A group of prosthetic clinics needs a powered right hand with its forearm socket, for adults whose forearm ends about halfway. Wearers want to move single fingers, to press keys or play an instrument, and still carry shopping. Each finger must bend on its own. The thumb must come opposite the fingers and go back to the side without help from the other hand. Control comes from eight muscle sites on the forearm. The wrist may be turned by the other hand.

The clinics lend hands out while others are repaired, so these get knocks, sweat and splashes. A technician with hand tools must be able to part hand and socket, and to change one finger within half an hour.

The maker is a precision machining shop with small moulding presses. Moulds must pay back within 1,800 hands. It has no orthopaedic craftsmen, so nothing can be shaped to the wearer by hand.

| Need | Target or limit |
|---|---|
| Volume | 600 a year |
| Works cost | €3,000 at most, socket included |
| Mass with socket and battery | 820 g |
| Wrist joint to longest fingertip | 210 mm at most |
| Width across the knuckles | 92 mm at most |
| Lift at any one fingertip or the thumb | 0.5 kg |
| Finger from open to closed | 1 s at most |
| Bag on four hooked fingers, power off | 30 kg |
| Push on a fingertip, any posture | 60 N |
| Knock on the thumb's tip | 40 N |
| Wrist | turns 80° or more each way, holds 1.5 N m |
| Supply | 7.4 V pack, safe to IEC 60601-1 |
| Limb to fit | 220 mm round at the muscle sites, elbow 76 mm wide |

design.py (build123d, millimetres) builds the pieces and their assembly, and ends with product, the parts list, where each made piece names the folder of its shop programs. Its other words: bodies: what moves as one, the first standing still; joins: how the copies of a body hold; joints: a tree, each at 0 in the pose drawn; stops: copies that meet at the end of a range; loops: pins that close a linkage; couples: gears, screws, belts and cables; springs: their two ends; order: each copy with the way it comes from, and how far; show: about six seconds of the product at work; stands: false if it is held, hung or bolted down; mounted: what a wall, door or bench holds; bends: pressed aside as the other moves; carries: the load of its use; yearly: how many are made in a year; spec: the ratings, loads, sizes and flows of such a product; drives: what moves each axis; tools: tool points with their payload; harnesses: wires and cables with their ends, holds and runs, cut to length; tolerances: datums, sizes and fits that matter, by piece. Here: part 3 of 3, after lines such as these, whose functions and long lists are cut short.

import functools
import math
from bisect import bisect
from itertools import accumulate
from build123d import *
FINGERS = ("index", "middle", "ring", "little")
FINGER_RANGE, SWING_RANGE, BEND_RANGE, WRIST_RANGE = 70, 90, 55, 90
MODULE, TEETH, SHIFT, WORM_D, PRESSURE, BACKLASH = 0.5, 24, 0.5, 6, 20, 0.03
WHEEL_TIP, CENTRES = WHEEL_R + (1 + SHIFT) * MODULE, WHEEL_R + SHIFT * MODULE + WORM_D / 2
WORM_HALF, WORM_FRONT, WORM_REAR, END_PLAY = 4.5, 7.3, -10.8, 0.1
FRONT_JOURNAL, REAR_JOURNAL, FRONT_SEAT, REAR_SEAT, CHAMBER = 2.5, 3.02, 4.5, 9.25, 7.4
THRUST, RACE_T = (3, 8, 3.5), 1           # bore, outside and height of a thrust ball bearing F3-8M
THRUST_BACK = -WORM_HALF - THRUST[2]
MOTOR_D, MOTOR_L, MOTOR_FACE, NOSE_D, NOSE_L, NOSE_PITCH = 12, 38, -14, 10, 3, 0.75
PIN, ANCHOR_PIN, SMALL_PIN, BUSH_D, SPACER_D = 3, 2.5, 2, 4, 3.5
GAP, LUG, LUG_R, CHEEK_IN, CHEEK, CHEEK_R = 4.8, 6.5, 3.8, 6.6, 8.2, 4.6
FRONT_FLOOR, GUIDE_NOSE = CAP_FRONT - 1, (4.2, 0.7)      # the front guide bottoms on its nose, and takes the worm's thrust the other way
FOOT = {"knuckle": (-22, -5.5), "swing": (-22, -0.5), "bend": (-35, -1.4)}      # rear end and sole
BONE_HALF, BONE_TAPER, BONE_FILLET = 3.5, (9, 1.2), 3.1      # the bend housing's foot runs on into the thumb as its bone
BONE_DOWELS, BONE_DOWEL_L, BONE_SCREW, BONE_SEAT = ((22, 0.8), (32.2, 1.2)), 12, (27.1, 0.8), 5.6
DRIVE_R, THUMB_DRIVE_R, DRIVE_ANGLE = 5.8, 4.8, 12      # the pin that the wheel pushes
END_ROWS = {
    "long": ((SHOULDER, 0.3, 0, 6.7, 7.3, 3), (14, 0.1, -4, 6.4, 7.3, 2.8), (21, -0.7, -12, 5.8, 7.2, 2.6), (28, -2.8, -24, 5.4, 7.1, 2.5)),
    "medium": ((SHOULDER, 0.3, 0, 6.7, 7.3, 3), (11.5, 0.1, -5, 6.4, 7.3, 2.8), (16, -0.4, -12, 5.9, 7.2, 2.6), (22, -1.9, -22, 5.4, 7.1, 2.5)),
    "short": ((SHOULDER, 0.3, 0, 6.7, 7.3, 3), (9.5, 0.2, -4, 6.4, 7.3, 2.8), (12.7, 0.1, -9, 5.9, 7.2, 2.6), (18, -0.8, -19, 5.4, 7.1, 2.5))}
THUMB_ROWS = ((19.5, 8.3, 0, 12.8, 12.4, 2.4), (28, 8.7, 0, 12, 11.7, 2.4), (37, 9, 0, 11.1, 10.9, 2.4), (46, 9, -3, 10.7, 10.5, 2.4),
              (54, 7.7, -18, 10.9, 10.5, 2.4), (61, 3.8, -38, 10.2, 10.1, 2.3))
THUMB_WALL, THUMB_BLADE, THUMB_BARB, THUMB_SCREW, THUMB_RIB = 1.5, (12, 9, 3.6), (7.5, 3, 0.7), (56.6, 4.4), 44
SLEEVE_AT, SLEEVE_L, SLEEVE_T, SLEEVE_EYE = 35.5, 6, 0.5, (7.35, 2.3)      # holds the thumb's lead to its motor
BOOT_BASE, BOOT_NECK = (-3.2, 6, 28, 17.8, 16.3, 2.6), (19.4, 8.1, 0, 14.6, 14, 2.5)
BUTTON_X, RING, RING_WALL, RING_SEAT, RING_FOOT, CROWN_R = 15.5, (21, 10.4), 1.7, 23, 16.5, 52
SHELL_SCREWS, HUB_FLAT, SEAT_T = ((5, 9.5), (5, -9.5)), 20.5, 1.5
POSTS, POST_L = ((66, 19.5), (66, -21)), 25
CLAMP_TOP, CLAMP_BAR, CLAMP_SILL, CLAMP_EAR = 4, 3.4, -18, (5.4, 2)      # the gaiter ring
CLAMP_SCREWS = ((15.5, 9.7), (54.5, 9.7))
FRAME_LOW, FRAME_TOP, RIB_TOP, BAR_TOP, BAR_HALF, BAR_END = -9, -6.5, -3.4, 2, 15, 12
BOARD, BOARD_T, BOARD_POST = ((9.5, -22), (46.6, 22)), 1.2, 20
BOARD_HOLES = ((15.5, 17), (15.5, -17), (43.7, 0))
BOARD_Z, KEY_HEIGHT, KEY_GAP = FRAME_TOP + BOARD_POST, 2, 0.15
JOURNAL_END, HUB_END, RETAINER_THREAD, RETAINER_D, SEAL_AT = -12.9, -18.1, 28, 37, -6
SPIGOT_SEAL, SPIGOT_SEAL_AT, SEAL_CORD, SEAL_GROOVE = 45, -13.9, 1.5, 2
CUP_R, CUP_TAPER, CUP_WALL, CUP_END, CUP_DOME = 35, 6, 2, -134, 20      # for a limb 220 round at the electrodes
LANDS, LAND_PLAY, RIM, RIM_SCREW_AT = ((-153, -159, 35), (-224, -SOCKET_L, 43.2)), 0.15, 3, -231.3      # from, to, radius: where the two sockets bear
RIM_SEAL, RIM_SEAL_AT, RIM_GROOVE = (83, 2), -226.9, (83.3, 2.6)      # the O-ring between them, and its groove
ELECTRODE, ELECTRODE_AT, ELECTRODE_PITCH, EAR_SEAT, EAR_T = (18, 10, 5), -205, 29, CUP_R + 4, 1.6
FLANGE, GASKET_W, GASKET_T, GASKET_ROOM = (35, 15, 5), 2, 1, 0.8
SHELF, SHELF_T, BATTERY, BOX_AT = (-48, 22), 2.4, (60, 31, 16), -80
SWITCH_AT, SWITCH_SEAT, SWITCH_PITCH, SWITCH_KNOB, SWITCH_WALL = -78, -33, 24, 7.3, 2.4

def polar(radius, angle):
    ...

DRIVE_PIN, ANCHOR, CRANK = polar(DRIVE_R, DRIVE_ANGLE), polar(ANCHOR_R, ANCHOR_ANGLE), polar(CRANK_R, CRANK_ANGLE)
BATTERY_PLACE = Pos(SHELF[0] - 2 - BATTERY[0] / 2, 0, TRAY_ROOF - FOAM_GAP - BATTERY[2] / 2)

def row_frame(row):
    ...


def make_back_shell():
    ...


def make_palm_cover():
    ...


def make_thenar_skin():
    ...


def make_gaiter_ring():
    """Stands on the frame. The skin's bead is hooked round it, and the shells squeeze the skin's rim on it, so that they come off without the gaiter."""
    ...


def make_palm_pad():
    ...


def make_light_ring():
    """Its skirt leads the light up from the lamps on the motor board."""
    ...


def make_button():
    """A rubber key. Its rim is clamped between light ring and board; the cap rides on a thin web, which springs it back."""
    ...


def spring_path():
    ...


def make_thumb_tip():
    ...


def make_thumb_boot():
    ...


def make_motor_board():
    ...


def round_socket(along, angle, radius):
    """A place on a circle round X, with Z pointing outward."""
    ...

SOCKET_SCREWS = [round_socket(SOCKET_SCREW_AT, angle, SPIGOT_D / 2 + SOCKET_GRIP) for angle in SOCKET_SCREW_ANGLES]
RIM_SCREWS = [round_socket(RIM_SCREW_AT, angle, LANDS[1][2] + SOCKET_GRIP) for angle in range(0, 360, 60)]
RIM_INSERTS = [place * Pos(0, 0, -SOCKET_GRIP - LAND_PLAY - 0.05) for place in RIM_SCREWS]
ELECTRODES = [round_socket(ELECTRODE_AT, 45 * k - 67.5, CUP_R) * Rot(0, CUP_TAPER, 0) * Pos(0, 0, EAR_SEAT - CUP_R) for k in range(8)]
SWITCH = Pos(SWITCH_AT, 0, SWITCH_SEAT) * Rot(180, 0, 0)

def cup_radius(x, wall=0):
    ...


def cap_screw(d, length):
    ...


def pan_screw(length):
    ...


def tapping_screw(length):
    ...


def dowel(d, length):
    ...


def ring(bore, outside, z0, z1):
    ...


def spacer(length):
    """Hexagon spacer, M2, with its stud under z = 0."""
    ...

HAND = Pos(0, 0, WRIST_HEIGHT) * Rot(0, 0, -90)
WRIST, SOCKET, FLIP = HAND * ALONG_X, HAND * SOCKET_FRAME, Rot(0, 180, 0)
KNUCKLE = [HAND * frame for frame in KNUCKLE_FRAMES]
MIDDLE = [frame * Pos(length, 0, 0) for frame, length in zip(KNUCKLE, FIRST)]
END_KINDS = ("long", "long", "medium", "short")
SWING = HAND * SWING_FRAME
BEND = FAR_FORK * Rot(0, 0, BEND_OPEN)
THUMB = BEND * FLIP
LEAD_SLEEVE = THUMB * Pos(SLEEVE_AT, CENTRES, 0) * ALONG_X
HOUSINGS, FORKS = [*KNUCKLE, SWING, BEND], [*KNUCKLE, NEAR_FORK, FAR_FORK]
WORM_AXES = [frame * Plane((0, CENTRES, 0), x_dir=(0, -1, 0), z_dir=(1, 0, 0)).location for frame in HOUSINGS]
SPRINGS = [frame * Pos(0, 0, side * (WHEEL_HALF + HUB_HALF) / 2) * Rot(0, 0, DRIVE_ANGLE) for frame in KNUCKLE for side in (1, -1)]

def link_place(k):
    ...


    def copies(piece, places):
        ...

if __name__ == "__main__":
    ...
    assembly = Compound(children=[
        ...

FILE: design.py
        *copies(dowel(SMALL_PIN, BONE_DOWEL_L), [THUMB * Pos(*at, -BONE_DOWEL_L / 2) for at in BONE_DOWELS]),  # Thumb dowel
        THUMB * Pos(*BONE_SCREW, BONE_HALF) * FLIP * ring(2, 3, -3, 0),  # Thumb insert-1
        THUMB * Pos(*BONE_SCREW, -BONE_SEAT) * FLIP * pan_screw(12),  # Thumb root screw-1
        THUMB * Pos(*THUMB_SCREW, -SEAT_T) * FLIP * tapping_screw(6.5),  # Thumb screw-1
        THUMB * row_frame(THUMB_ROWS[-1]) * make_thumb_tip(),  # Thumb tip-1
        THUMB * make_thumb_boot(),  # Thumb boot-1
        *copies(spacer(BOARD_POST), [HAND * Pos(*at, FRAME_TOP) for at in BOARD_HOLES]),  # Board spacer
        HAND * Pos(0, 0, BOARD_Z + BOARD_T) * Rot(180, 0, 0) * make_motor_board(),  # Motor board-1
        *copies(pan_screw(5), [HAND * Pos(*at, BOARD_Z + BOARD_T) for at in BOARD_HOLES]),  # Motor board screw
        HAND * make_back_shell(),  # Back shell-1
        HAND * Pos(BUTTON_X, 0, 0) * make_light_ring(),  # Light ring-1
        HAND * Pos(BUTTON_X, 0, 0) * make_button(),  # Button-1
        *copies(ring(2, 3, -3, 0), [HAND * Pos(*at, FRAME_TOP + POST_L) * FLIP for at in POSTS]),  # Shell insert
        *copies(spacer(POST_L), [HAND * Pos(*at, FRAME_TOP + POST_L) * FLIP for at in POSTS]),  # Shell spacer
        HAND * make_palm_cover(),  # Palm cover-1
        HAND * make_gaiter_ring(),  # Gaiter ring-1
        *copies(pan_screw(5), [HAND * Pos(*at, FRAME_LOW - CLAMP_EAR[1]) * FLIP for at in CLAMP_SCREWS]),  # Gaiter screw
        HAND * make_thenar_skin(),  # Thenar skin-1
        HAND * make_palm_pad(),  # Palm pad-1
        *copies(cap_screw(2, 6), [HAND * Pos(*at, 0) * turn * Pos(0, 0, HUB_FLAT + SEAT_T) for turn in (Pos(), FLIP) for at in SHELL_SCREWS]),  # Shell screw
        *copies(cap_screw(2, 8), [HAND * Pos(*at, FRAME_LOW - SEAT_T) * FLIP for at in POSTS]),  # Palm screw
    ])

# ---------------------------------------------------------------- the product
def at(frame, *point):
    return [round(v, 4) for v in (frame * Pos(*(point or (0, 0, 0)))).position]


def way(frame, *direction):
    return [round(v, 6) for v in (frame * Pos(*direction)).position - frame.position]


def some(name, *numbers):
    return [f"{name}-{n}" for n in numbers]


def every(name, count):
    return some(name, *range(1, count + 1))


def put(names, frame=None, direction=None, travel=30):
    step = {"put": [names] if isinstance(names, str) else names}
    return step | {"from": way(frame, *direction), "travel": travel} if direction else step


def hinge(name, on, moves, frame, **more):
    return {"name": name, "type": "hinge", "on": on, "moves": moves, "at": at(frame), "axis": way(frame, 0, 0, -1), **more}


def made(material, finish, *names, **more):
    return {name: {"folder": name.lower().replace(" ", "_"), "material": material, "finish": finish, **more} for name in names}


def thread(male, d, pitch, start, end):
    return {"male": male, "d": d, "pitch": pitch, "from": list(start), "to": list(end)}


def bought_spacer(length):
    return {"bought": f"hexagon spacer M2 x {length}, male-female", "material": "brass", "finish": "nickel", "grams": round(length * 0.11, 1),
            "threads": [thread(True, 2, 0.4, (0, 0, 0), (0, 0, -3)), thread(False, 2, 0.4, (0, 0, length), (0, 0, length - 6))]}


def hardened_pin(d, length, kind="ISO 8734"):
    return {"bought": f"hardened dowel pin {kind} {d:g} x {length:g}", "material": "hardened stainless steel", "finish": "stainless steel", "grams": round(0.0061 * d * d * length, 2)}


FORE, AFT, OVER, UNDER, NEAR, FAR = (1, 0, 0), (-1, 0, 0), (0, 1, 0), (0, -1, 0), (0, 0, 1), (0, 0, -1)
# At a friction of 0.14, each newton on the tooth takes 0.705 (mesh) + 0.085 (journals) + 0.01 (balls) N mm at the worm, for 0.25 of use: 0.31.
# 5.3 mN m/A x 36 x 24 x 0.81 (gearhead) x 0.31 = 1.15 N m/A at the joint: rated at 0.7 A, peak at the drivers' 1 A limit, each less 0.03 A idle.
# 12,700 rpm running free / 864 = 88 degrees a second. The worm's lead of 4.8 degrees locks itself.
# A hooked 30 kg bag puts 2.25 N m on each finger: 375 N on bearing and tooth, 430 MPa at its root. One tooth yields at 1300 N.
# The throated flanks bear along 5 to 7 mm of line: 610 MPa at the rated torque, 740 at the peak, 1060 under the bag. A 40 N knock on the thumb bends its drive pin with 590 MPa at most.
# A 60 N push on a half-closed fingertip puts 1240 N on bearing and tooth, and 1930 MPa on the flanks. It bends the drive pin with 1090 MPa and presses the link with 620 N.
GEARMOTOR = "coreless DC gear motor 12 mm 7.4 V 3 W, 36:1, with magnetic encoder and leads"
THRUST_BEARING = "thrust ball bearing F3-8M, 3 x 8 x 3.5, with ten 1.588 balls in place of cage and six, 1550 N static, height gauged to +-0.02"
RATING = {"rated": 0.75, "peak": 1.1, "speed": 88, "brake": False}
NOSE_THREAD = [thread(False, NOSE_D, NOSE_PITCH, (MOTOR_FACE, CENTRES, 0), (MOTOR_FACE + NOSE_L + 1.2, CENTRES, 0))]
GREY, DARK, LIGHT = "#666a6c plastic", "#4a4e55 plastic", "#a4a4ac plastic"

pieces = {
    **made("PC-ABS", GREY, "Back shell", "Palm cover"),
    **made("PC", "#5df08a plastic", "Light ring"),
    **made("silicone", GREY, "Button"),
    **made("rubber CR", "#3c3f44 rubber", "Palm pad", "Short finger pad", "Long finger pad"),
    **made("silicone", "#3c3f44 rubber", "Thenar skin"),
    **made("silicone", "#2e3036 rubber", "Thumb boot"),
    **made("rubber CR", DARK, "Thumb tip"),
    **made("silicone", "black rubber", "Electrode gasket", "Switch gasket", "Port cap"),
    **made("silicone", LIGHT, "Fingertip"),
    **made("PA6-GF30", DARK, "Upper thumb half", "Lower thumb half"),
    **made("PA6-GF30", LIGHT, "Long end segment", "Medium end segment", "Short end segment"),
    **made("aluminium 7075-T6", "aluminium", "Knuckle housing", "Swing housing", "Bend housing", threads=NOSE_THREAD),
    **made("aluminium 7075-T6", "aluminium", "Short first segment", "Long first segment", "End root", "Thumb carrier", "Palm frame"),
    **made("aluminium 6061-T6", "aluminium", "Wrist collar"),
    **made("aluminium 6061-T6", "aluminium", "Wrist hub", threads=[thread(True, RETAINER_THREAD, 1, (0, 0, HUB_END), (0, 0, JOURNAL_END - 1.5))]),
    **made("aluminium 6061-T6", "aluminium", "Wrist retainer", threads=[thread(False, RETAINER_THREAD, 1, (0, 0, 0), (0, 0, JOURNAL_END - HUB_END))]),
    **made("stainless steel 420", "stainless steel", "Middle pin"),      # cut from bar that is sold tempered, QT800
    **made("stainless steel 420", "stainless steel", "Worm sector", "Thumb wheel"),
    **made("bearing steel 100Cr6", "blackened steel", "Worm"),
    **made("phosphor bronze", "nickel", "Short link", "Long link"),      # hard-rolled sheet; the bare eyes run on hardened pins
    **made("stainless spring steel 301", "stainless steel", "Finger spring", flexible=True),
    **made("phosphor bronze", "bronze", "Front guide", "Rear guide", "Pivot bush", "Fork sleeve", "Link sleeve", "Thrust washer"),
    **made("acetal (POM)", "black plastic", "Friction disc"),
    **made("PA12", "black paint", "Outer socket"),
    **made("PA12", "dark grey plastic", "Inner socket", "Board box", "Box lid", "Gaiter ring"),
    **made("FR4", "green", "Motor board", "Wrist board", "Main board"),
    "Gearmotor": {"bought": GEARMOTOR, "material": "steel", "finish": "steel", "grams": 22.2, "threads": [thread(True, NOSE_D, NOSE_PITCH, (0, 0, 0), (0, 0, NOSE_L))]},
    "Gearmotor shaft": {"bought": GEARMOTOR, "material": "steel", "finish": "steel", "grams": 0.3},
    **{name: {"bought": THRUST_BEARING, "material": "hardened bearing steel", "finish": "steel", "grams": grams} for name, grams in (("Thrust race", 0.6), ("Thrust ring", 0.3))},
    "Electrode": {"bought": "dry EMG electrode sensor with potted amplifier 3.3 V, with leads", "material": "ABS", "finish": "black plastic", "grams": 3},
    "Battery": {"bought": "lithium polymer battery 7.4 V 1200 mAh with protection and balancing board and 10k thermistor, with leads", "material": "plastic", "finish": "blue plastic", "grams": 60},
    "Power switch": {"bought": "sealed slide switch IP67, 6 A 30 V DC, flange mount", "material": "PA6", "finish": "black plastic", "grams": 3,
                     "threads": [thread(False, 2, 0.4, (x, 0, 0), (x, 0, -1.6)) for x in (SWITCH_PITCH / 2, -SWITCH_PITCH / 2)]},
    "Charging port": {"bought": "magnetic charging socket, 4 contacts, 2 A, right angle", "material": "PA6", "finish": "black plastic", "grams": 1},
    "Wave spring": {"bought": "nested wave spring washer 30.4 x 34.8, stainless, free height 3, 250 N at 1.4", "material": "stainless steel", "finish": "stainless steel", "grams": 2},
    "Wrist seal": {"bought": "ORING 27x1.5"},
    "Spigot seal": {"bought": f"ORING {SPIGOT_SEAL}x{SEAL_CORD}"},
    "Rim seal": {"bought": "ORING {}x{}".format(*RIM_SEAL)},
    "Lead sleeve": {"bought": "heat-shrink sleeve 18/6, adhesive-lined", "material": "plastic", "finish": "black plastic", "grams": 0.2, "flexible": True},
    "Wrist grommet": {"bought": "push-in cable grommet for a 9 mm hole, cable 3 mm", "material": "silicone", "finish": "black rubber", "grams": 0.4},
    "Board spacer": bought_spacer(BOARD_POST),
    "Shell spacer": bought_spacer(POST_L),
    **{name: {"bought": "INSERT M2x3"} for name in ("Shell insert", "Electrode insert", "Thumb insert")},
    "Battery band": {"bought": "self-adhesive foam tape 10 x 2", "material": "foam", "finish": "black rubber", "grams": 0.2},
    "Rim insert": {"bought": "INSERT M3x4"},
    "Electrode screw": {"bought": "countersunk screw ISO 7046 M2 x 4", "material": "stainless steel 304", "finish": "stainless steel", "grams": 0.1,
                        "threads": [thread(True, 2, 0.4, (0, 0, -0.9), (0, 0, -4))]},
    "Socket screw": {"bought": "button head screw ISO 7380 M3 x 6 with a reusable all-round polyamide sealing patch, DIN 267-28", "material": "stainless steel 304",
                     "finish": "stainless steel", "grams": 0.5, "threads": [thread(True, 3, 0.5, (0, 0, 0), (0, 0, -6))]},
    "Joint pin": hardened_pin(PIN, 16),
    "Drive pin": hardened_pin(PIN, 2 * LUG, "m6"),
    "Anchor pin": hardened_pin(ANCHOR_PIN, 16),
    **{name: hardened_pin(SMALL_PIN, length) for name, length in (("Stop pin", 16), ("Crank pin", 8), ("Wrist stop pin", 8))},
    **{name: {"bought": size, "finish": "stainless steel"} for size, names in {
        "TAPPING 2.2x6.5": ["Box screw", "Thumb screw"], "TAPPING 2.2x9.5": ["Lid screw"],
        "ISO7089 M2": ["Switch washer"], "ISO7380 M3x6": ["Rim screw"], "ISO4762 M3x8": ["Frame screw"], "ISO4762 M2.5x8": ["Knuckle screw"],
        "ISO4762 M2.5x6": ["Swing screw"], "ISO4762 M2x8": ["Palm screw"], "ISO7045 M2x4": ["Middle pin screw"],
        "ISO7045 M2x5": ["Motor board screw", "Switch screw", "Gaiter screw"], "ISO7045 M2x6": ["Wrist board screw"], "ISO7045 M2x12": ["Thumb root screw"],
        "ISO2338 2x6": ["Foot dowel", "Frame dowel"], "ISO2338 2x12": ["Thumb dowel"]}.items() for name in names},
    "Shell screw": {"bought": "ISO4762 M2x6", "finish": "blackened steel"},
    "Root dowel": {"bought": "ISO2338 2x12", "finish": "blackened steel"},
    "Root screw": {"bought": "ISO7045 M2x5", "finish": "blackened steel"},
}

CASES = [*every("Knuckle housing", 4), "Swing housing-1", "Bend housing-1"]
WHEELS = [*every("Worm sector", 4), *every("Thumb wheel", 2)]
SIZES = ("Short {}-1", "Long {}-1", "Long {}-2", "Short {}-2")
FORKED = [*(size.format("first segment") for size in SIZES), "Thumb carrier-1", "Thumb carrier-1"]
ENDS = ["Long end segment-1", "Long end segment-2", "Medium end segment-1", "Short end segment-1"]
THUMB_ROOT = ["Thumb boot-1", "Thumb carrier-1", "Bend housing-1", "Joint pin-6", "Worm-6", "Thumb wheel-2", "Front guide-6", "Rear guide-6", "Drive pin-6", "Fork sleeve-6", "Thrust race-6", "Thrust ring-6"]
AXES = [*(f"{finger} knuckle" for finger in FINGERS), "thumb swing", "thumb bend"]

bodies = {
    "socket": [],
    "palm": ["Wrist hub-1", "Wrist seal-1", "Wrist grommet-1", "Thrust washer-1", "Wave spring-1", "Wrist retainer-1", "Wrist stop pin-1", "Frame dowel-1", *every("Frame screw", 2), "Palm frame-1",
             *every("Knuckle screw", 8), *every("Swing screw", 2), *every("Foot dowel", 5), *every("Anchor pin", 4), *every("Stop pin", 4),
             *every("Board spacer", 3), "Motor board-1", *every("Motor board screw", 3), "Back shell-1", "Light ring-1", "Button-1", *every("Shell insert", 2), *every("Shell spacer", 2),
             "Gaiter ring-1", *every("Gaiter screw", 2), "Palm cover-1", "Thenar skin-1", "Palm pad-1", *every("Shell screw", 4), *every("Palm screw", 2)],
    "thumb carrier": ["Thumb carrier-1"],
    "thumb": ["Upper thumb half-1", "Lower thumb half-1", *every("Thumb dowel", 2), "Thumb insert-1", "Thumb root screw-1", "Thumb screw-1", "Thumb tip-1", "Thumb boot-1", "Lead sleeve-1"],
}
joins = [["Friction disc-1", "Wrist collar-1", "press"], ["Wrist stop pin-1", "Wrist hub-1", "press"], ["Frame dowel-1", "Wrist hub-1", "press"], ["Wrist grommet-1", "Wrist hub-1", "press"],
         ["Charging port-1", "Wrist board-1", "solder"], ["Light ring-1", "Back shell-1", "glue"], ["Button-1", "Light ring-1", "press"],
         ["Palm pad-1", "Palm cover-1", "glue"], ["Thumb tip-1", "Upper thumb half-1", "glue"], ["Port cap-1", "Outer socket-1", "press"],
         *([name, "Bend housing-1", "press"] for name in every("Thumb dowel", 2)),
         *([name, "Palm frame-1", "press"] for name in every("Foot dowel", 5)),
         *([name, *to] for name in every("Battery band", 2) for to in (("Battery-1", "glue"), ("Inner socket-1", "press"))),
         ["Lead sleeve-1", "Gearmotor-6", "press"],      # shrunk on hot
         *([name, "Back shell-1", "press"] for name in every("Shell insert", 2)), ["Thumb insert-1", "Upper thumb half-1", "press"],      # melted in by their knurl
         *([name, "Inner socket-1", "press"] for name in every("Electrode insert", 16) + every("Rim insert", 6))]      # melted in by their knurl
# The wave spring presses friction disc and thrust washer with 250 N, so that the wrist slips at about 1.7 N m.
joints = [hinge("wrist", "socket", "palm", WRIST, range=[-WRIST_RANGE, WRIST_RANGE], holds_by=["Friction disc-1", "Wrist hub-1"]),
          hinge("thumb swing", "palm", "thumb carrier", SWING, range=[0, SWING_RANGE]),
          hinge("thumb bend", "thumb carrier", "thumb", THUMB, range=[0, BEND_RANGE])]
stops = [{"joint": "wrist", "at": end, "between": ["Wrist stop pin-1", "Wrist collar-1"]} for end in (-WRIST_RANGE, WRIST_RANGE)]
stops.append({"joint": "thumb swing", "at": SWING_RANGE, "between": ["Thumb carrier-1", "Palm frame-1"]})
loops, couples, springs, drives, order = [], [], [], [], []

for k, finger in enumerate(FINGERS):
    n, frame, first, end = k + 1, KNUCKLE[k], f"{finger} first", f"{finger} end"
    bodies[first] = [FORKED[k], SIZES[k].format("finger pad"), f"Middle pin-{n}", f"Middle pin screw-{n}", *some("Finger spring", 2 * n - 1, 2 * n)]
    bodies[end] = [f"End root-{n}", ENDS[k], f"Fingertip-{n}", f"Crank pin-{n}", f"Root dowel-{n}", *some("Root screw", 2 * n - 1, 2 * n), *some("Pivot bush", 2 * n - 1, 2 * n)]
    bodies[f"{finger} link"] = [SIZES[k].format("link"), f"Link sleeve-{n}"]
    joins += [[SIZES[k].format("finger pad"), FORKED[k], "glue"], [f"Fingertip-{n}", ENDS[k], "overmould"], [f"Anchor pin-{n}", CASES[k], "press"],
              [f"Stop pin-{n}", CASES[k], "press"], [f"Link sleeve-{n}", SIZES[k].format("link"), "press"],
              *([name, f"End root-{n}", "press"] for name in (f"Crank pin-{n}", f"Root dowel-{n}", *bodies[end][-2:]))]
    joints += [hinge(AXES[k], "palm", first, frame, range=[0, FINGER_RANGE]), hinge(f"{finger} middle joint", first, end, MIDDLE[k]),
               hinge(f"{finger} link", "palm", f"{finger} link", frame * Pos(*ANCHOR, 0))]
    loops.append({"between": [f"{finger} link", end], "at": at(MIDDLE[k], *CRANK, 0), "axis": way(frame, *FAR)})
    stops += [{"joint": AXES[k], "at": angle, "between": [FORKED[k], name]} for angle, name in ((0, CASES[k]), (0, f"End root-{n}"), (FINGER_RANGE, f"Link sleeve-{n}"))]
    springs += [{"copy": f"Finger spring-{j + 1}", "from": [first, at(SPRINGS[j], *(spring_path() @ 0))], "to": [first, at(SPRINGS[j], *(spring_path() @ 1))]} for j in (2 * k, 2 * k + 1)]

# A sector's lug pushes the drive pin to close the finger. Two springs on the sector's hub keep the pin on the lug and turn with it, so a grip doesn't wind them.
# The open finger stands on its own two stops, lugs under the deck and heel on the bridge, while the sector backs a degree off the pin: 60 N on the tip puts 620 N and 410 N on them, and none on the drive.
# At each start the encoders are zeroed at low current on the open stops: the sectors on their stop pins, the carrier under the decks of the two thumb housings.
for k, axis in enumerate(AXES):
    n, stator = k + 1, "thumb" if k == 5 else "palm"
    bodies[stator] += [CASES[k], f"Gearmotor-{n}", f"Front guide-{n}", f"Rear guide-{n}", f"Thrust race-{n}", f"Joint pin-{n}"]
    bodies[f"{FINGERS[k]} first" if k < 4 else "thumb carrier"] += [WHEELS[k], f"Drive pin-{n}", f"Fork sleeve-{n}"]
    bodies[f"{axis} worm"] = [f"Worm-{n}", f"Thrust ring-{n}", f"Gearmotor shaft-{n}"]
    joins += [*([f"{name}-{n}", CASES[k], "press"] for name in ("Front guide", "Rear guide", "Joint pin")),
              *([name, FORKED[k], "press"] for name in (f"Drive pin-{n}", f"Fork sleeve-{n}"))]
    joints.append(hinge(f"{axis} worm", stator, f"{axis} worm", WORM_AXES[k]))
    couples.append({"follows": f"{axis} worm", "drive": axis, "ratio": TEETH, "between": [f"Worm-{n}", WHEELS[k]]})
    drives.append({"joint": axis, "by": [f"Gearmotor-{n}", f"Gearmotor shaft-{n}"], **RATING})


# Every bare metal thread, the gearmotors' noses and the wrist retainer too, goes in with removable thread locker; pivots are greased, and each worm is run in with its wheel in MoS2 grease.
# That locker cracks PC-ABS and is kept off both shells: the shell screws, the palm screws and the shell spacers' studs take a locking varnish made for plastics instead.
def drive_steps(k):
    n, frame = k + 1, HOUSINGS[k]
    stack = (["Front guide"], ["Worm"], ["Thrust ring", "Thrust race"], ["Rear guide"], ["Gearmotor", "Gearmotor shaft"])
    return [put(CASES[k]), *(put([f"{name}-{n}" for name in names], frame, AFT) for names in stack)]


for k, finger in enumerate(FINGERS):
    n, frame = k + 1, KNUCKLE[k]
    order += [
        {"group": f"{finger} tip", "steps": [put(ENDS[k]), put(f"Fingertip-{n}", MIDDLE[k] * row_frame(END_ROWS[END_KINDS[k]][-1]), FORE)]},      # moulded on, not pushed on
        {"group": f"{finger} end", "steps": [
            put(f"End root-{n}"), put(f"Pivot bush-{2 * n - 1}", frame, NEAR), put(f"Pivot bush-{2 * n}", frame, FAR), put(SIZES[k].format("link"), frame, AFT),
            put(f"Crank pin-{n}", frame, NEAR), put(f"@{finger} tip", frame, FORE), put(f"Root dowel-{n}", frame, NEAR),
            put(f"Root screw-{2 * n - 1}", frame, NEAR), put(f"Root screw-{2 * n}", frame, FAR)]},
        {"group": f"{finger} sector", "steps": [put(WHEELS[k]), put(f"Finger spring-{2 * n - 1}", frame, NEAR), put(f"Finger spring-{2 * n}", frame, FAR)]},
        # The fork sleeve makes sector and springs captive. A nest holds the tails while the sector is turned back, and the drive pin goes in between lug and tails.
        {"group": f"{finger} finger", "steps": [
            put(FORKED[k]), put(f"@{finger} end", link_place(k), FORE, 50), put(f"Middle pin-{n}", frame, NEAR), put(f"Middle pin screw-{n}", frame, FAR),
            put(f"Link sleeve-{n}", frame, NEAR), put(f"@{finger} sector", frame, (*polar(1, 135), 0)), put(f"Fork sleeve-{n}", frame, NEAR),
            put(f"Drive pin-{n}", frame, NEAR), put(SIZES[k].format("finger pad"), frame, UNDER)]},
        {"group": f"{finger} module", "steps": [*drive_steps(k), put(f"@{finger} finger", frame, UNDER), *(put(f"{name}-{n}", frame, NEAR) for name in ("Joint pin", "Anchor pin", "Stop pin"))]}]
order += [
    {"group": "carrier", "steps": [
        put("Thumb carrier-1"), *(step for k in (4, 5) for step in (
            put(f"Drive pin-{k + 1}", FORKS[k], NEAR), put(WHEELS[k], FORKS[k] * Rot(0, 0, DRIVE_ANGLE), AFT), put(f"Fork sleeve-{k + 1}", FORKS[k], NEAR)))]},
    {"group": "swing drive", "steps": drive_steps(4)},
    {"group": "thumb", "steps": [
        *drive_steps(5), put(every("Thumb dowel", 2), THUMB, NEAR), put("Lead sleeve-1", THUMB, FORE, 35), put("Lower thumb half-1", THUMB, FAR),
        {"group": "upper half", "steps": [put("Upper thumb half-1"), put("Thumb insert-1", THUMB, FAR)]}, put("@upper half", THUMB, NEAR),
        put(["Thumb root screw-1", "Thumb screw-1"], THUMB, FAR), put("Thumb tip-1", THUMB * row_frame(THUMB_ROWS[-1]), FORE),
        put("@carrier", BEND, UNDER), put("Joint pin-6", BEND, NEAR), put("@swing drive", SWING, OVER), put("Joint pin-5", SWING, NEAR)]},
    {"group": "wrist", "steps": [
        put("Wrist hub-1"), put("Wrist stop pin-1", WRIST, FAR), put("Frame dowel-1", WRIST, NEAR), put("Wrist seal-1", WRIST, FAR), put("Wrist grommet-1", WRIST, FAR),
        {"group": "collar", "steps": [put("Wrist collar-1"), put("Friction disc-1", WRIST, NEAR), put("Spigot seal-1", WRIST, FAR)]},
        *(put(name, WRIST, FAR) for name in ("@collar", "Thrust washer-1", "Wave spring-1", "Wrist retainer-1"))]},
    {"group": "wrist board", "steps": [put("Wrist board-1"), put("Charging port-1", WRIST, NEAR)]},
    {"group": "motor board", "steps": [put("Motor board-1")]},
    {"group": "switch", "steps": [put("Power switch-1"), put("Switch gasket-1", SOCKET, FAR)]},
    {"group": "back", "steps": [put("Back shell-1"), *(put(names, HAND, FAR, 40) for names in (every("Shell insert", 2), every("Shell spacer", 2), "Light ring-1", "Button-1"))]},
    {"group": "cover", "steps": [put("Palm cover-1"), put("Palm pad-1", HAND, FAR)]},
    {"group": "gaiter", "steps": [put("Thenar skin-1"), put("Thumb boot-1", THUMB * row_frame(BOOT_BASE), FORE)]},      # their flanges are bonded on the bench
    {"group": "hand", "steps": [
        put("Palm frame-1"), put(every("Foot dowel", 5), HAND, NEAR),
        *(step for k, finger in enumerate(FINGERS) for step in (put(f"@{finger} module", HAND, NEAR, 50), put(some("Knuckle screw", 2 * k + 1, 2 * k + 2), HAND, FAR))),
        put("@thumb", HAND, NEAR, 80), put(every("Swing screw", 2), HAND, FAR), put("@wrist", HAND, AFT), put(every("Frame screw", 2), HAND, AFT, 40),
        put(every("Board spacer", 3), HAND, NEAR, 40), put("@motor board", HAND, NEAR), put(every("Motor board screw", 3), HAND, NEAR),
        put("@wrist board", HAND, AFT), put(every("Wrist board screw", 3), HAND, AFT),
        {"put": ["Gaiter ring-1"], "turn": {"at": at(HAND, 0, 40, 0), "axis": way(HAND, *FORE), "angle": 60}, "path": [way(HAND, 0, 25, -3), way(HAND, 25, 65, -15)]},      # over the thumb, then swung up
        put(every("Gaiter screw", 2), HAND, FAR), put("@gaiter", THUMB, FORE, 90),      # pulled over the thumb until the cuff closes behind its rim; the bead is hooked round the ring
        put("@back", HAND, NEAR, 50), put(some("Shell screw", 1, 2), HAND, NEAR), put("@cover", HAND, FAR, 60), put([*some("Shell screw", 3, 4), *every("Palm screw", 2)], HAND, FAR)]},
    {"group": "box", "steps": [put("Board box-1"), *(put(names, SOCKET, NEAR) for names in ("Main board-1", "Box lid-1", every("Lid screw", 4)))]},
    {"group": "battery", "steps": [put("Battery-1"), {"put": every("Battery band", 2), "in_place": "wound"}]},
    {"group": "inner socket", "steps": [
        put("Inner socket-1"), *(put(names, SOCKET * place, NEAR) for k, place in enumerate(ELECTRODES) for names in (
            some("Electrode insert", 2 * k + 1, 2 * k + 2), f"Electrode gasket-{k + 1}", f"Electrode-{k + 1}", some("Electrode screw", 2 * k + 1, 2 * k + 2))),
        *(put(f"Rim insert-{k + 1}", SOCKET * place, NEAR) for k, place in enumerate(RIM_INSERTS)),
        put("Rim seal-1", SOCKET, FORE, 180), put("@box", SOCKET, NEAR, 40), put(every("Box screw", 2), SOCKET, NEAR), put("@battery", SOCKET, FORE, 70)]},
    put("Outer socket-1"), {"put": ["@switch"], "path": [way(SOCKET, 0, 0, 20), way(SOCKET, -190, 0, 0)]},
    put(every("Switch washer", 2), SOCKET, FAR), put(every("Switch screw", 2), SOCKET, FAR), put("@inner socket", SOCKET, AFT, 200),
    *(put(f"Rim screw-{k + 1}", SOCKET * place, NEAR) for k, place in enumerate(RIM_SCREWS)),
    put("@hand", HAND, FORE, 50), *(put(f"Socket screw-{k + 1}", HAND * place, NEAR) for k, place in enumerate(SOCKET_SCREWS)), put("Port cap-1", HAND, FAR)]

# The battery bay is shut against splashes by the port's cap, the switch's gasket and the O-rings at spigot and rim; its plugs go in with dielectric grease.
# The two frame screws, which pass through the hub's web, have sealant under their heads.
# The four socket screws, whose holes open into the bay, seal and lock by their patch.
# PACK: the 7.4 V battery, through the wrist board's 6.3 A fuse and the power switch to VBAT. These silicone leads bear 9 A.
# CHARGE, 5 V 1 A from the port: feeds the wrist board's two-cell charger, which reads the pack's thermistor by NTC, and locks the hand meanwhile.
# VBAT, 7.4 V, 4.2 A rated and 6 A peak: by the wrist lead to the motor board. Each motor has half a driver chip, which holds it and its six-wire lead to 1 A.
# The motor board measures VBAT: under 7 V the light ring blinks, and under 6.6 V the hand only opens.
# +3V3 of the motor board, 50 mA: controller, key, lamps, and the six encoders by the motors' leads. The worms hold without brakes.
# VBOX, 7.4 V behind a 1 A fuse: by the box lead to the main board, whose +3V3, 0.4 A, feeds the module and the eight electrodes.
# CMD and STATE are the serial pair between the boards. The power switch cuts all drives.
# The wrist lead stays in the hub when the motor board is changed: its four solder pads lie open under the back shell.
MOTOR_WIRES = (("M{}P", "AWG30 flex red", 0.7), ("M{}N", "AWG30 flex black", 0.7), ("+3V3", "AWG32 flex orange", 0.01), ("GND", "AWG32 flex brown", 0.01),
               ("ENC{}A", "AWG32 flex yellow", 0.001), ("ENC{}B", "AWG32 flex green", 0.001))
SERIAL = (("CMD", "AWG28 silicone yellow", 0.001), ("STATE", "AWG28 silicone green", 0.001))


def plug(board, ref, **more):
    return {"board": f"{board} board-1", "ref": ref, **more}


def outlet(copy, by, frame, point, out, row, pitch):
    return {"on": copy, "by": by, "at": at(frame, *point), "out": way(frame, *out), "row": way(frame, *row), "pitch": pitch}


def tape(copy, frame, point, along):
    return {"by": "tape", "on": copy, "at": at(frame, *point), "along": way(frame, *along)}


def led(frame, *points):
    return [at(frame, *point) for point in points]


def lead(name, after, first, second, runs, wires, holds=None, pins=None):
    """A harness from end a to end b, pin to like pin unless b's pins are given."""
    return {"name": name, "after": after, "ends": {"a": first, "b": second}, "holds": holds or {}, "runs": runs,
            "wires": [[net, f"a.{k + 1}", f"b.{pins[k] if pins else k + 1}", size, amps] for k, (net, size, amps) in enumerate(wires)]}


def motor_lead(n, runs, after="Motor board screw-1", holds=None, row=OVER, **more):
    return lead(f"{AXES[n - 1].capitalize()} lead", after, outlet(f"Gearmotor-{n}", "lead", WORM_AXES[n - 1], (0, 0, MOTOR_FACE - MOTOR_L), FAR, row, 0.8),
                plug("Motor", f"J{n}", after="Motor board screw-1", keyed="a numbered label on each lead", **more), runs, [(net.format(n), *rest) for net, *rest in MOTOR_WIRES], holds)


def on_cup(x, angle, lift, along):
    return tape("Inner socket-1", SOCKET * round_socket(x, angle, cup_radius(x, CUP_WALL + lift)) * Rot(0, CUP_TAPER, 0), (0, 0, 0), along)


def electrode_harness(half):
    """Four electrodes on one plug, taped round the cup."""
    side, land = 1 - 2 * half, LANDS[0][1]
    ends, wires = {"plug": plug("Main", f"J{half + 1}", keyed="each reaches only its own side")}, []
    holds = {"fork": on_cup(land - 1, 180 * half, 1.7, AFT)}
    runs = [{"via": ["plug", 95, *led(SOCKET, (BOX_AT - 4, side * 28, 8), (CUP_END - 8, side * 32.5, 0)), "fork"], "cover": "braid"}]
    for k in range(4):
        n, toward = 4 * half + k + 1, 1 if k > 1 else -1
        ends[f"e{n}"] = outlet(f"Electrode-{n}", "lead", SOCKET * ELECTRODES[n - 1], (FLANGE[0] / 2, 0, EAR_T / 2), FORE, OVER, 0.7)
        if k in (0, 3):
            holds[f"t{n}"] = on_cup(land - 12, 180 * half + toward * 34, 0.9, OVER)
        runs.append({"via": ["fork", *((26, f"t{n}", 30) if k in (0, 3) else (33,)), f"e{n}"], "cover": "twisted"})
        wires += [[net, f"plug.{3 * k + pin}", f"e{n}.{pin}", f"AWG32 {colour}", 0.002] for pin, (net, colour) in enumerate((("+3V3", "red"), ("GND", "black"), (f"EMG{n}", "white")), 1)]
    return {"name": f"Electrode harness {half + 1}", "after": "Box screw-1", "ends": ends, "holds": holds, "runs": runs, "wires": wires}


harnesses = [
    *(motor_lead(n, [["a", length, "b"]]) for n, length in enumerate((25, 23, 22), 1)),
    motor_lead(4, [["a", 26, *led(HAND, (35.5, -26, 15.5), (35, -19, 16.8)), "b"]]),
    motor_lead(5, [["a", 27, *led(HAND, (30, -35, 7)), "b"]]),
    motor_lead(6, [["a", 32.5, *led(THUMB, (56, 10, 3.5), (48, 10, 7.4)), "motor"],
                   {"via": ["motor", 78.5, *led(THUMB, (18, 9, 7.8), (6, 9, 8)), *led(THUMB * row_frame(BOOT_BASE), (2, 5, 8), (-4, 7, 7)), *led(HAND, (19, 28, -12)), "post"], "cover": "braid"},
                   ["post", 23, *led(HAND, (18, 28, 11)), "b"]], "Lead sleeve-1",
               {"motor": {"by": "Lead sleeve-1", "at": at(LEAD_SLEEVE, 0, SLEEVE_EYE[0], SLEEVE_L / 2), "along": way(THUMB, *AFT)},
                "post": {"tie": "Board spacer-1", "at": at(HAND, BOARD_HOLES[0][0], BOARD_HOLES[0][1] + 3.6, 2), "along": way(HAND, *NEAR), "after": "Board spacer-1"}},
               row=FORE, fitted_in_place=True),
    lead("Wrist lead", "Motor board-1", plug("Wrist", "J3", fitted_in_place=True, after="Wrist board screw-1"), plug("Motor", "J7"),
         [["a", 70, *led(HAND, (-47, 0, 6), (-20, 0, 0)), "hub", 19, "b"]], (("GND", "AWG22 silicone black", 4.2), ("VBAT", "AWG22 silicone red", 4.2), *SERIAL),
         {"hub": {"by": "Wrist grommet-1", "at": at(HAND, 1, 0, 0), "along": way(HAND, *FORE), "after": "Motor board screw-1"}}, pins=(3, 2, 1, 4)),
    lead("Battery lead", "Rim screw-6", outlet("Battery-1", "lead", SOCKET * BATTERY_PLACE, (BATTERY[0] / 2, -10, 0), FORE, OVER, 2), plug("Wrist", "J1"),
         [["a", 78, *led(HAND, (-54, -8, -22), (-54, 14, -18)), "b"]], (("NTC", "AWG22 silicone white", 0.001), ("GND", "AWG22 silicone black", 4.5), ("PACK", "AWG22 silicone red", 4.5))),
    lead("Switch lead", "Power switch-1", outlet("Power switch-1", "solder", SOCKET * SWITCH, (8, 0, -5), FORE, OVER, 4), plug("Wrist", "J2"),
         [["a", 105, *led(HAND, (-62, -4, -28), (-46, -22, -16), (-52, -25, 6)), "b"]], (("FUSED", "AWG22 silicone red", 4.5), ("VBAT", "AWG22 silicone orange", 4.5))),
    lead("Box lead", "Box screw-1", plug("Main", "J3"), plug("Wrist", "J4"),
         [["a", 92, *led(HAND, (-58, -14, 16), (-52, 0, 25), (-46, 18, 16)), "b"]], (("VBOX", "AWG28 silicone red", 0.3), ("GND", "AWG28 silicone black", 0.3), *SERIAL)),
    electrode_harness(0), electrode_harness(1)]

# The sizes that set a worm's end play: the depths of the two guides' seats, cut in one set-up, the front guide's length, and the worm between its ground faces
CUT_BAND, GROUND_BAND = 0.02, 0.01
GUIDE_FLOORS = ([FRONT_FLOOR, CENTRES + FRONT_SEAT / 4, 0], [THRUST_BACK, CENTRES + (THRUST[1] + REAR_SEAT) / 4, 0])
tolerances = {
    **{f"{kind.capitalize()} housing": {"features": [{"at": floor, "place": CUT_BAND} for floor in GUIDE_FLOORS]} for kind in FOOT},
    "Front guide": {"features": [{"at": [(FRONT_JOURNAL + FRONT_SEAT) / 4, 0, 0], "place": CUT_BAND}]},
    "Worm": {"features": [{"at": [FRONT_SEAT / 2, 0, WORM_HALF], "place": GROUND_BAND}]}}

product = {
    "name": "Myoelectric prosthetic hand",
    "yearly": 600,
    "pieces": pieces, "bodies": bodies, "joins": joins, "joints": joints, "loops": loops, "couples": couples, "springs": springs, "drives": drives, "order": order, "harnesses": harnesses,
    "stops": stops, "tolerances": tolerances,
    # Boot and thenar skin are bonded flange to flange into one gaiter, which is glued to nothing else. Its folds hold 48 to 74 of rubber, for spans of 51 to 65 at full swing
    "bends": [*(["Thenar skin-1", name] for name in THUMB_ROOT), *(["Thumb boot-1", name] for name in ("Thumb carrier-1", "Thumb wheel-2", "Gaiter ring-1", "Palm cover-1", "Back shell-1"))],
    "tools": [*({"on": f"Fingertip-{k + 1}", "at": at(MIDDLE[k] * row_frame(END_ROWS[kind][-1]), 14, -7, 0), "payload_kg": 0.5} for k, kind in enumerate(END_KINDS)),
              {"on": "Thumb tip-1", "at": at(THUMB * row_frame(THUMB_ROWS[-1]), 11, -9, 0), "payload_kg": 0.5}],
    "show": [{"move": {"index knuckle": 22}, "seconds": 0.3}, {"move": {"index knuckle": 0, "middle knuckle": 22}, "seconds": 0.3},
             {"move": {"middle knuckle": 0, "ring knuckle": 22}, "seconds": 0.3}, {"move": {"ring knuckle": 0, "little knuckle": 22}, "seconds": 0.3},
             {"move": {"little knuckle": 0, "wrist": -60, "thumb swing": 62}, "seconds": 0.9}, {"move": {"index knuckle": 44, "thumb bend": 36}, "seconds": 0.6},
             {"move": {"middle knuckle": 70, "ring knuckle": 70, "little knuckle": 70}, "seconds": 0.8}, {"move": {"thumb swing": 25, "thumb bend": 10}, "seconds": 0.5},
             {"move": {"index knuckle": 65, "thumb bend": 55}, "seconds": 0.6}, {"move": {"thumb bend": 30}, "seconds": 0.3},
             {"move": {**{axis: 0 for axis in AXES}, "wrist": 0}, "seconds": 1}],
    "carries": [{"on": FORKED[:4], "newtons": 300, "way": way(HAND, *FORE)},      # a 30 kg bag pulls along the hanging arm; its torque on the hooked fingers stands under "loads"
                {"on": [FORKED[1]], "newtons": 60, "way": way(HAND, *NEAR)}],      # 6 kg across one finger's first segment
    "stands": False, "mounted": ["Inner socket-1"],      # worn on the forearm
    "spec": {"grams": 540 + 280, "volts": 7.4,
             "loads": [*({"joint": axis, "newton_metres": 2.25} for axis in AXES[:4]),      # the bag, 30 from the knuckles
                       {"on": ENDS[1], "newtons": 60, "way": way(MIDDLE[1], *OVER), "at": at(MIDDLE[1] * row_frame(END_ROWS["long"][-1]), 10, -4, 0)},      # a push on an open fingertip
                       *({"on": "Upper thumb half-1", "newtons": 40, "way": way(THUMB, *push), "at": at(THUMB * row_frame(THUMB_ROWS[-1]), 11, 0, 0)} for push in (OVER, NEAR))]},      # a knock on the thumb's tip
}
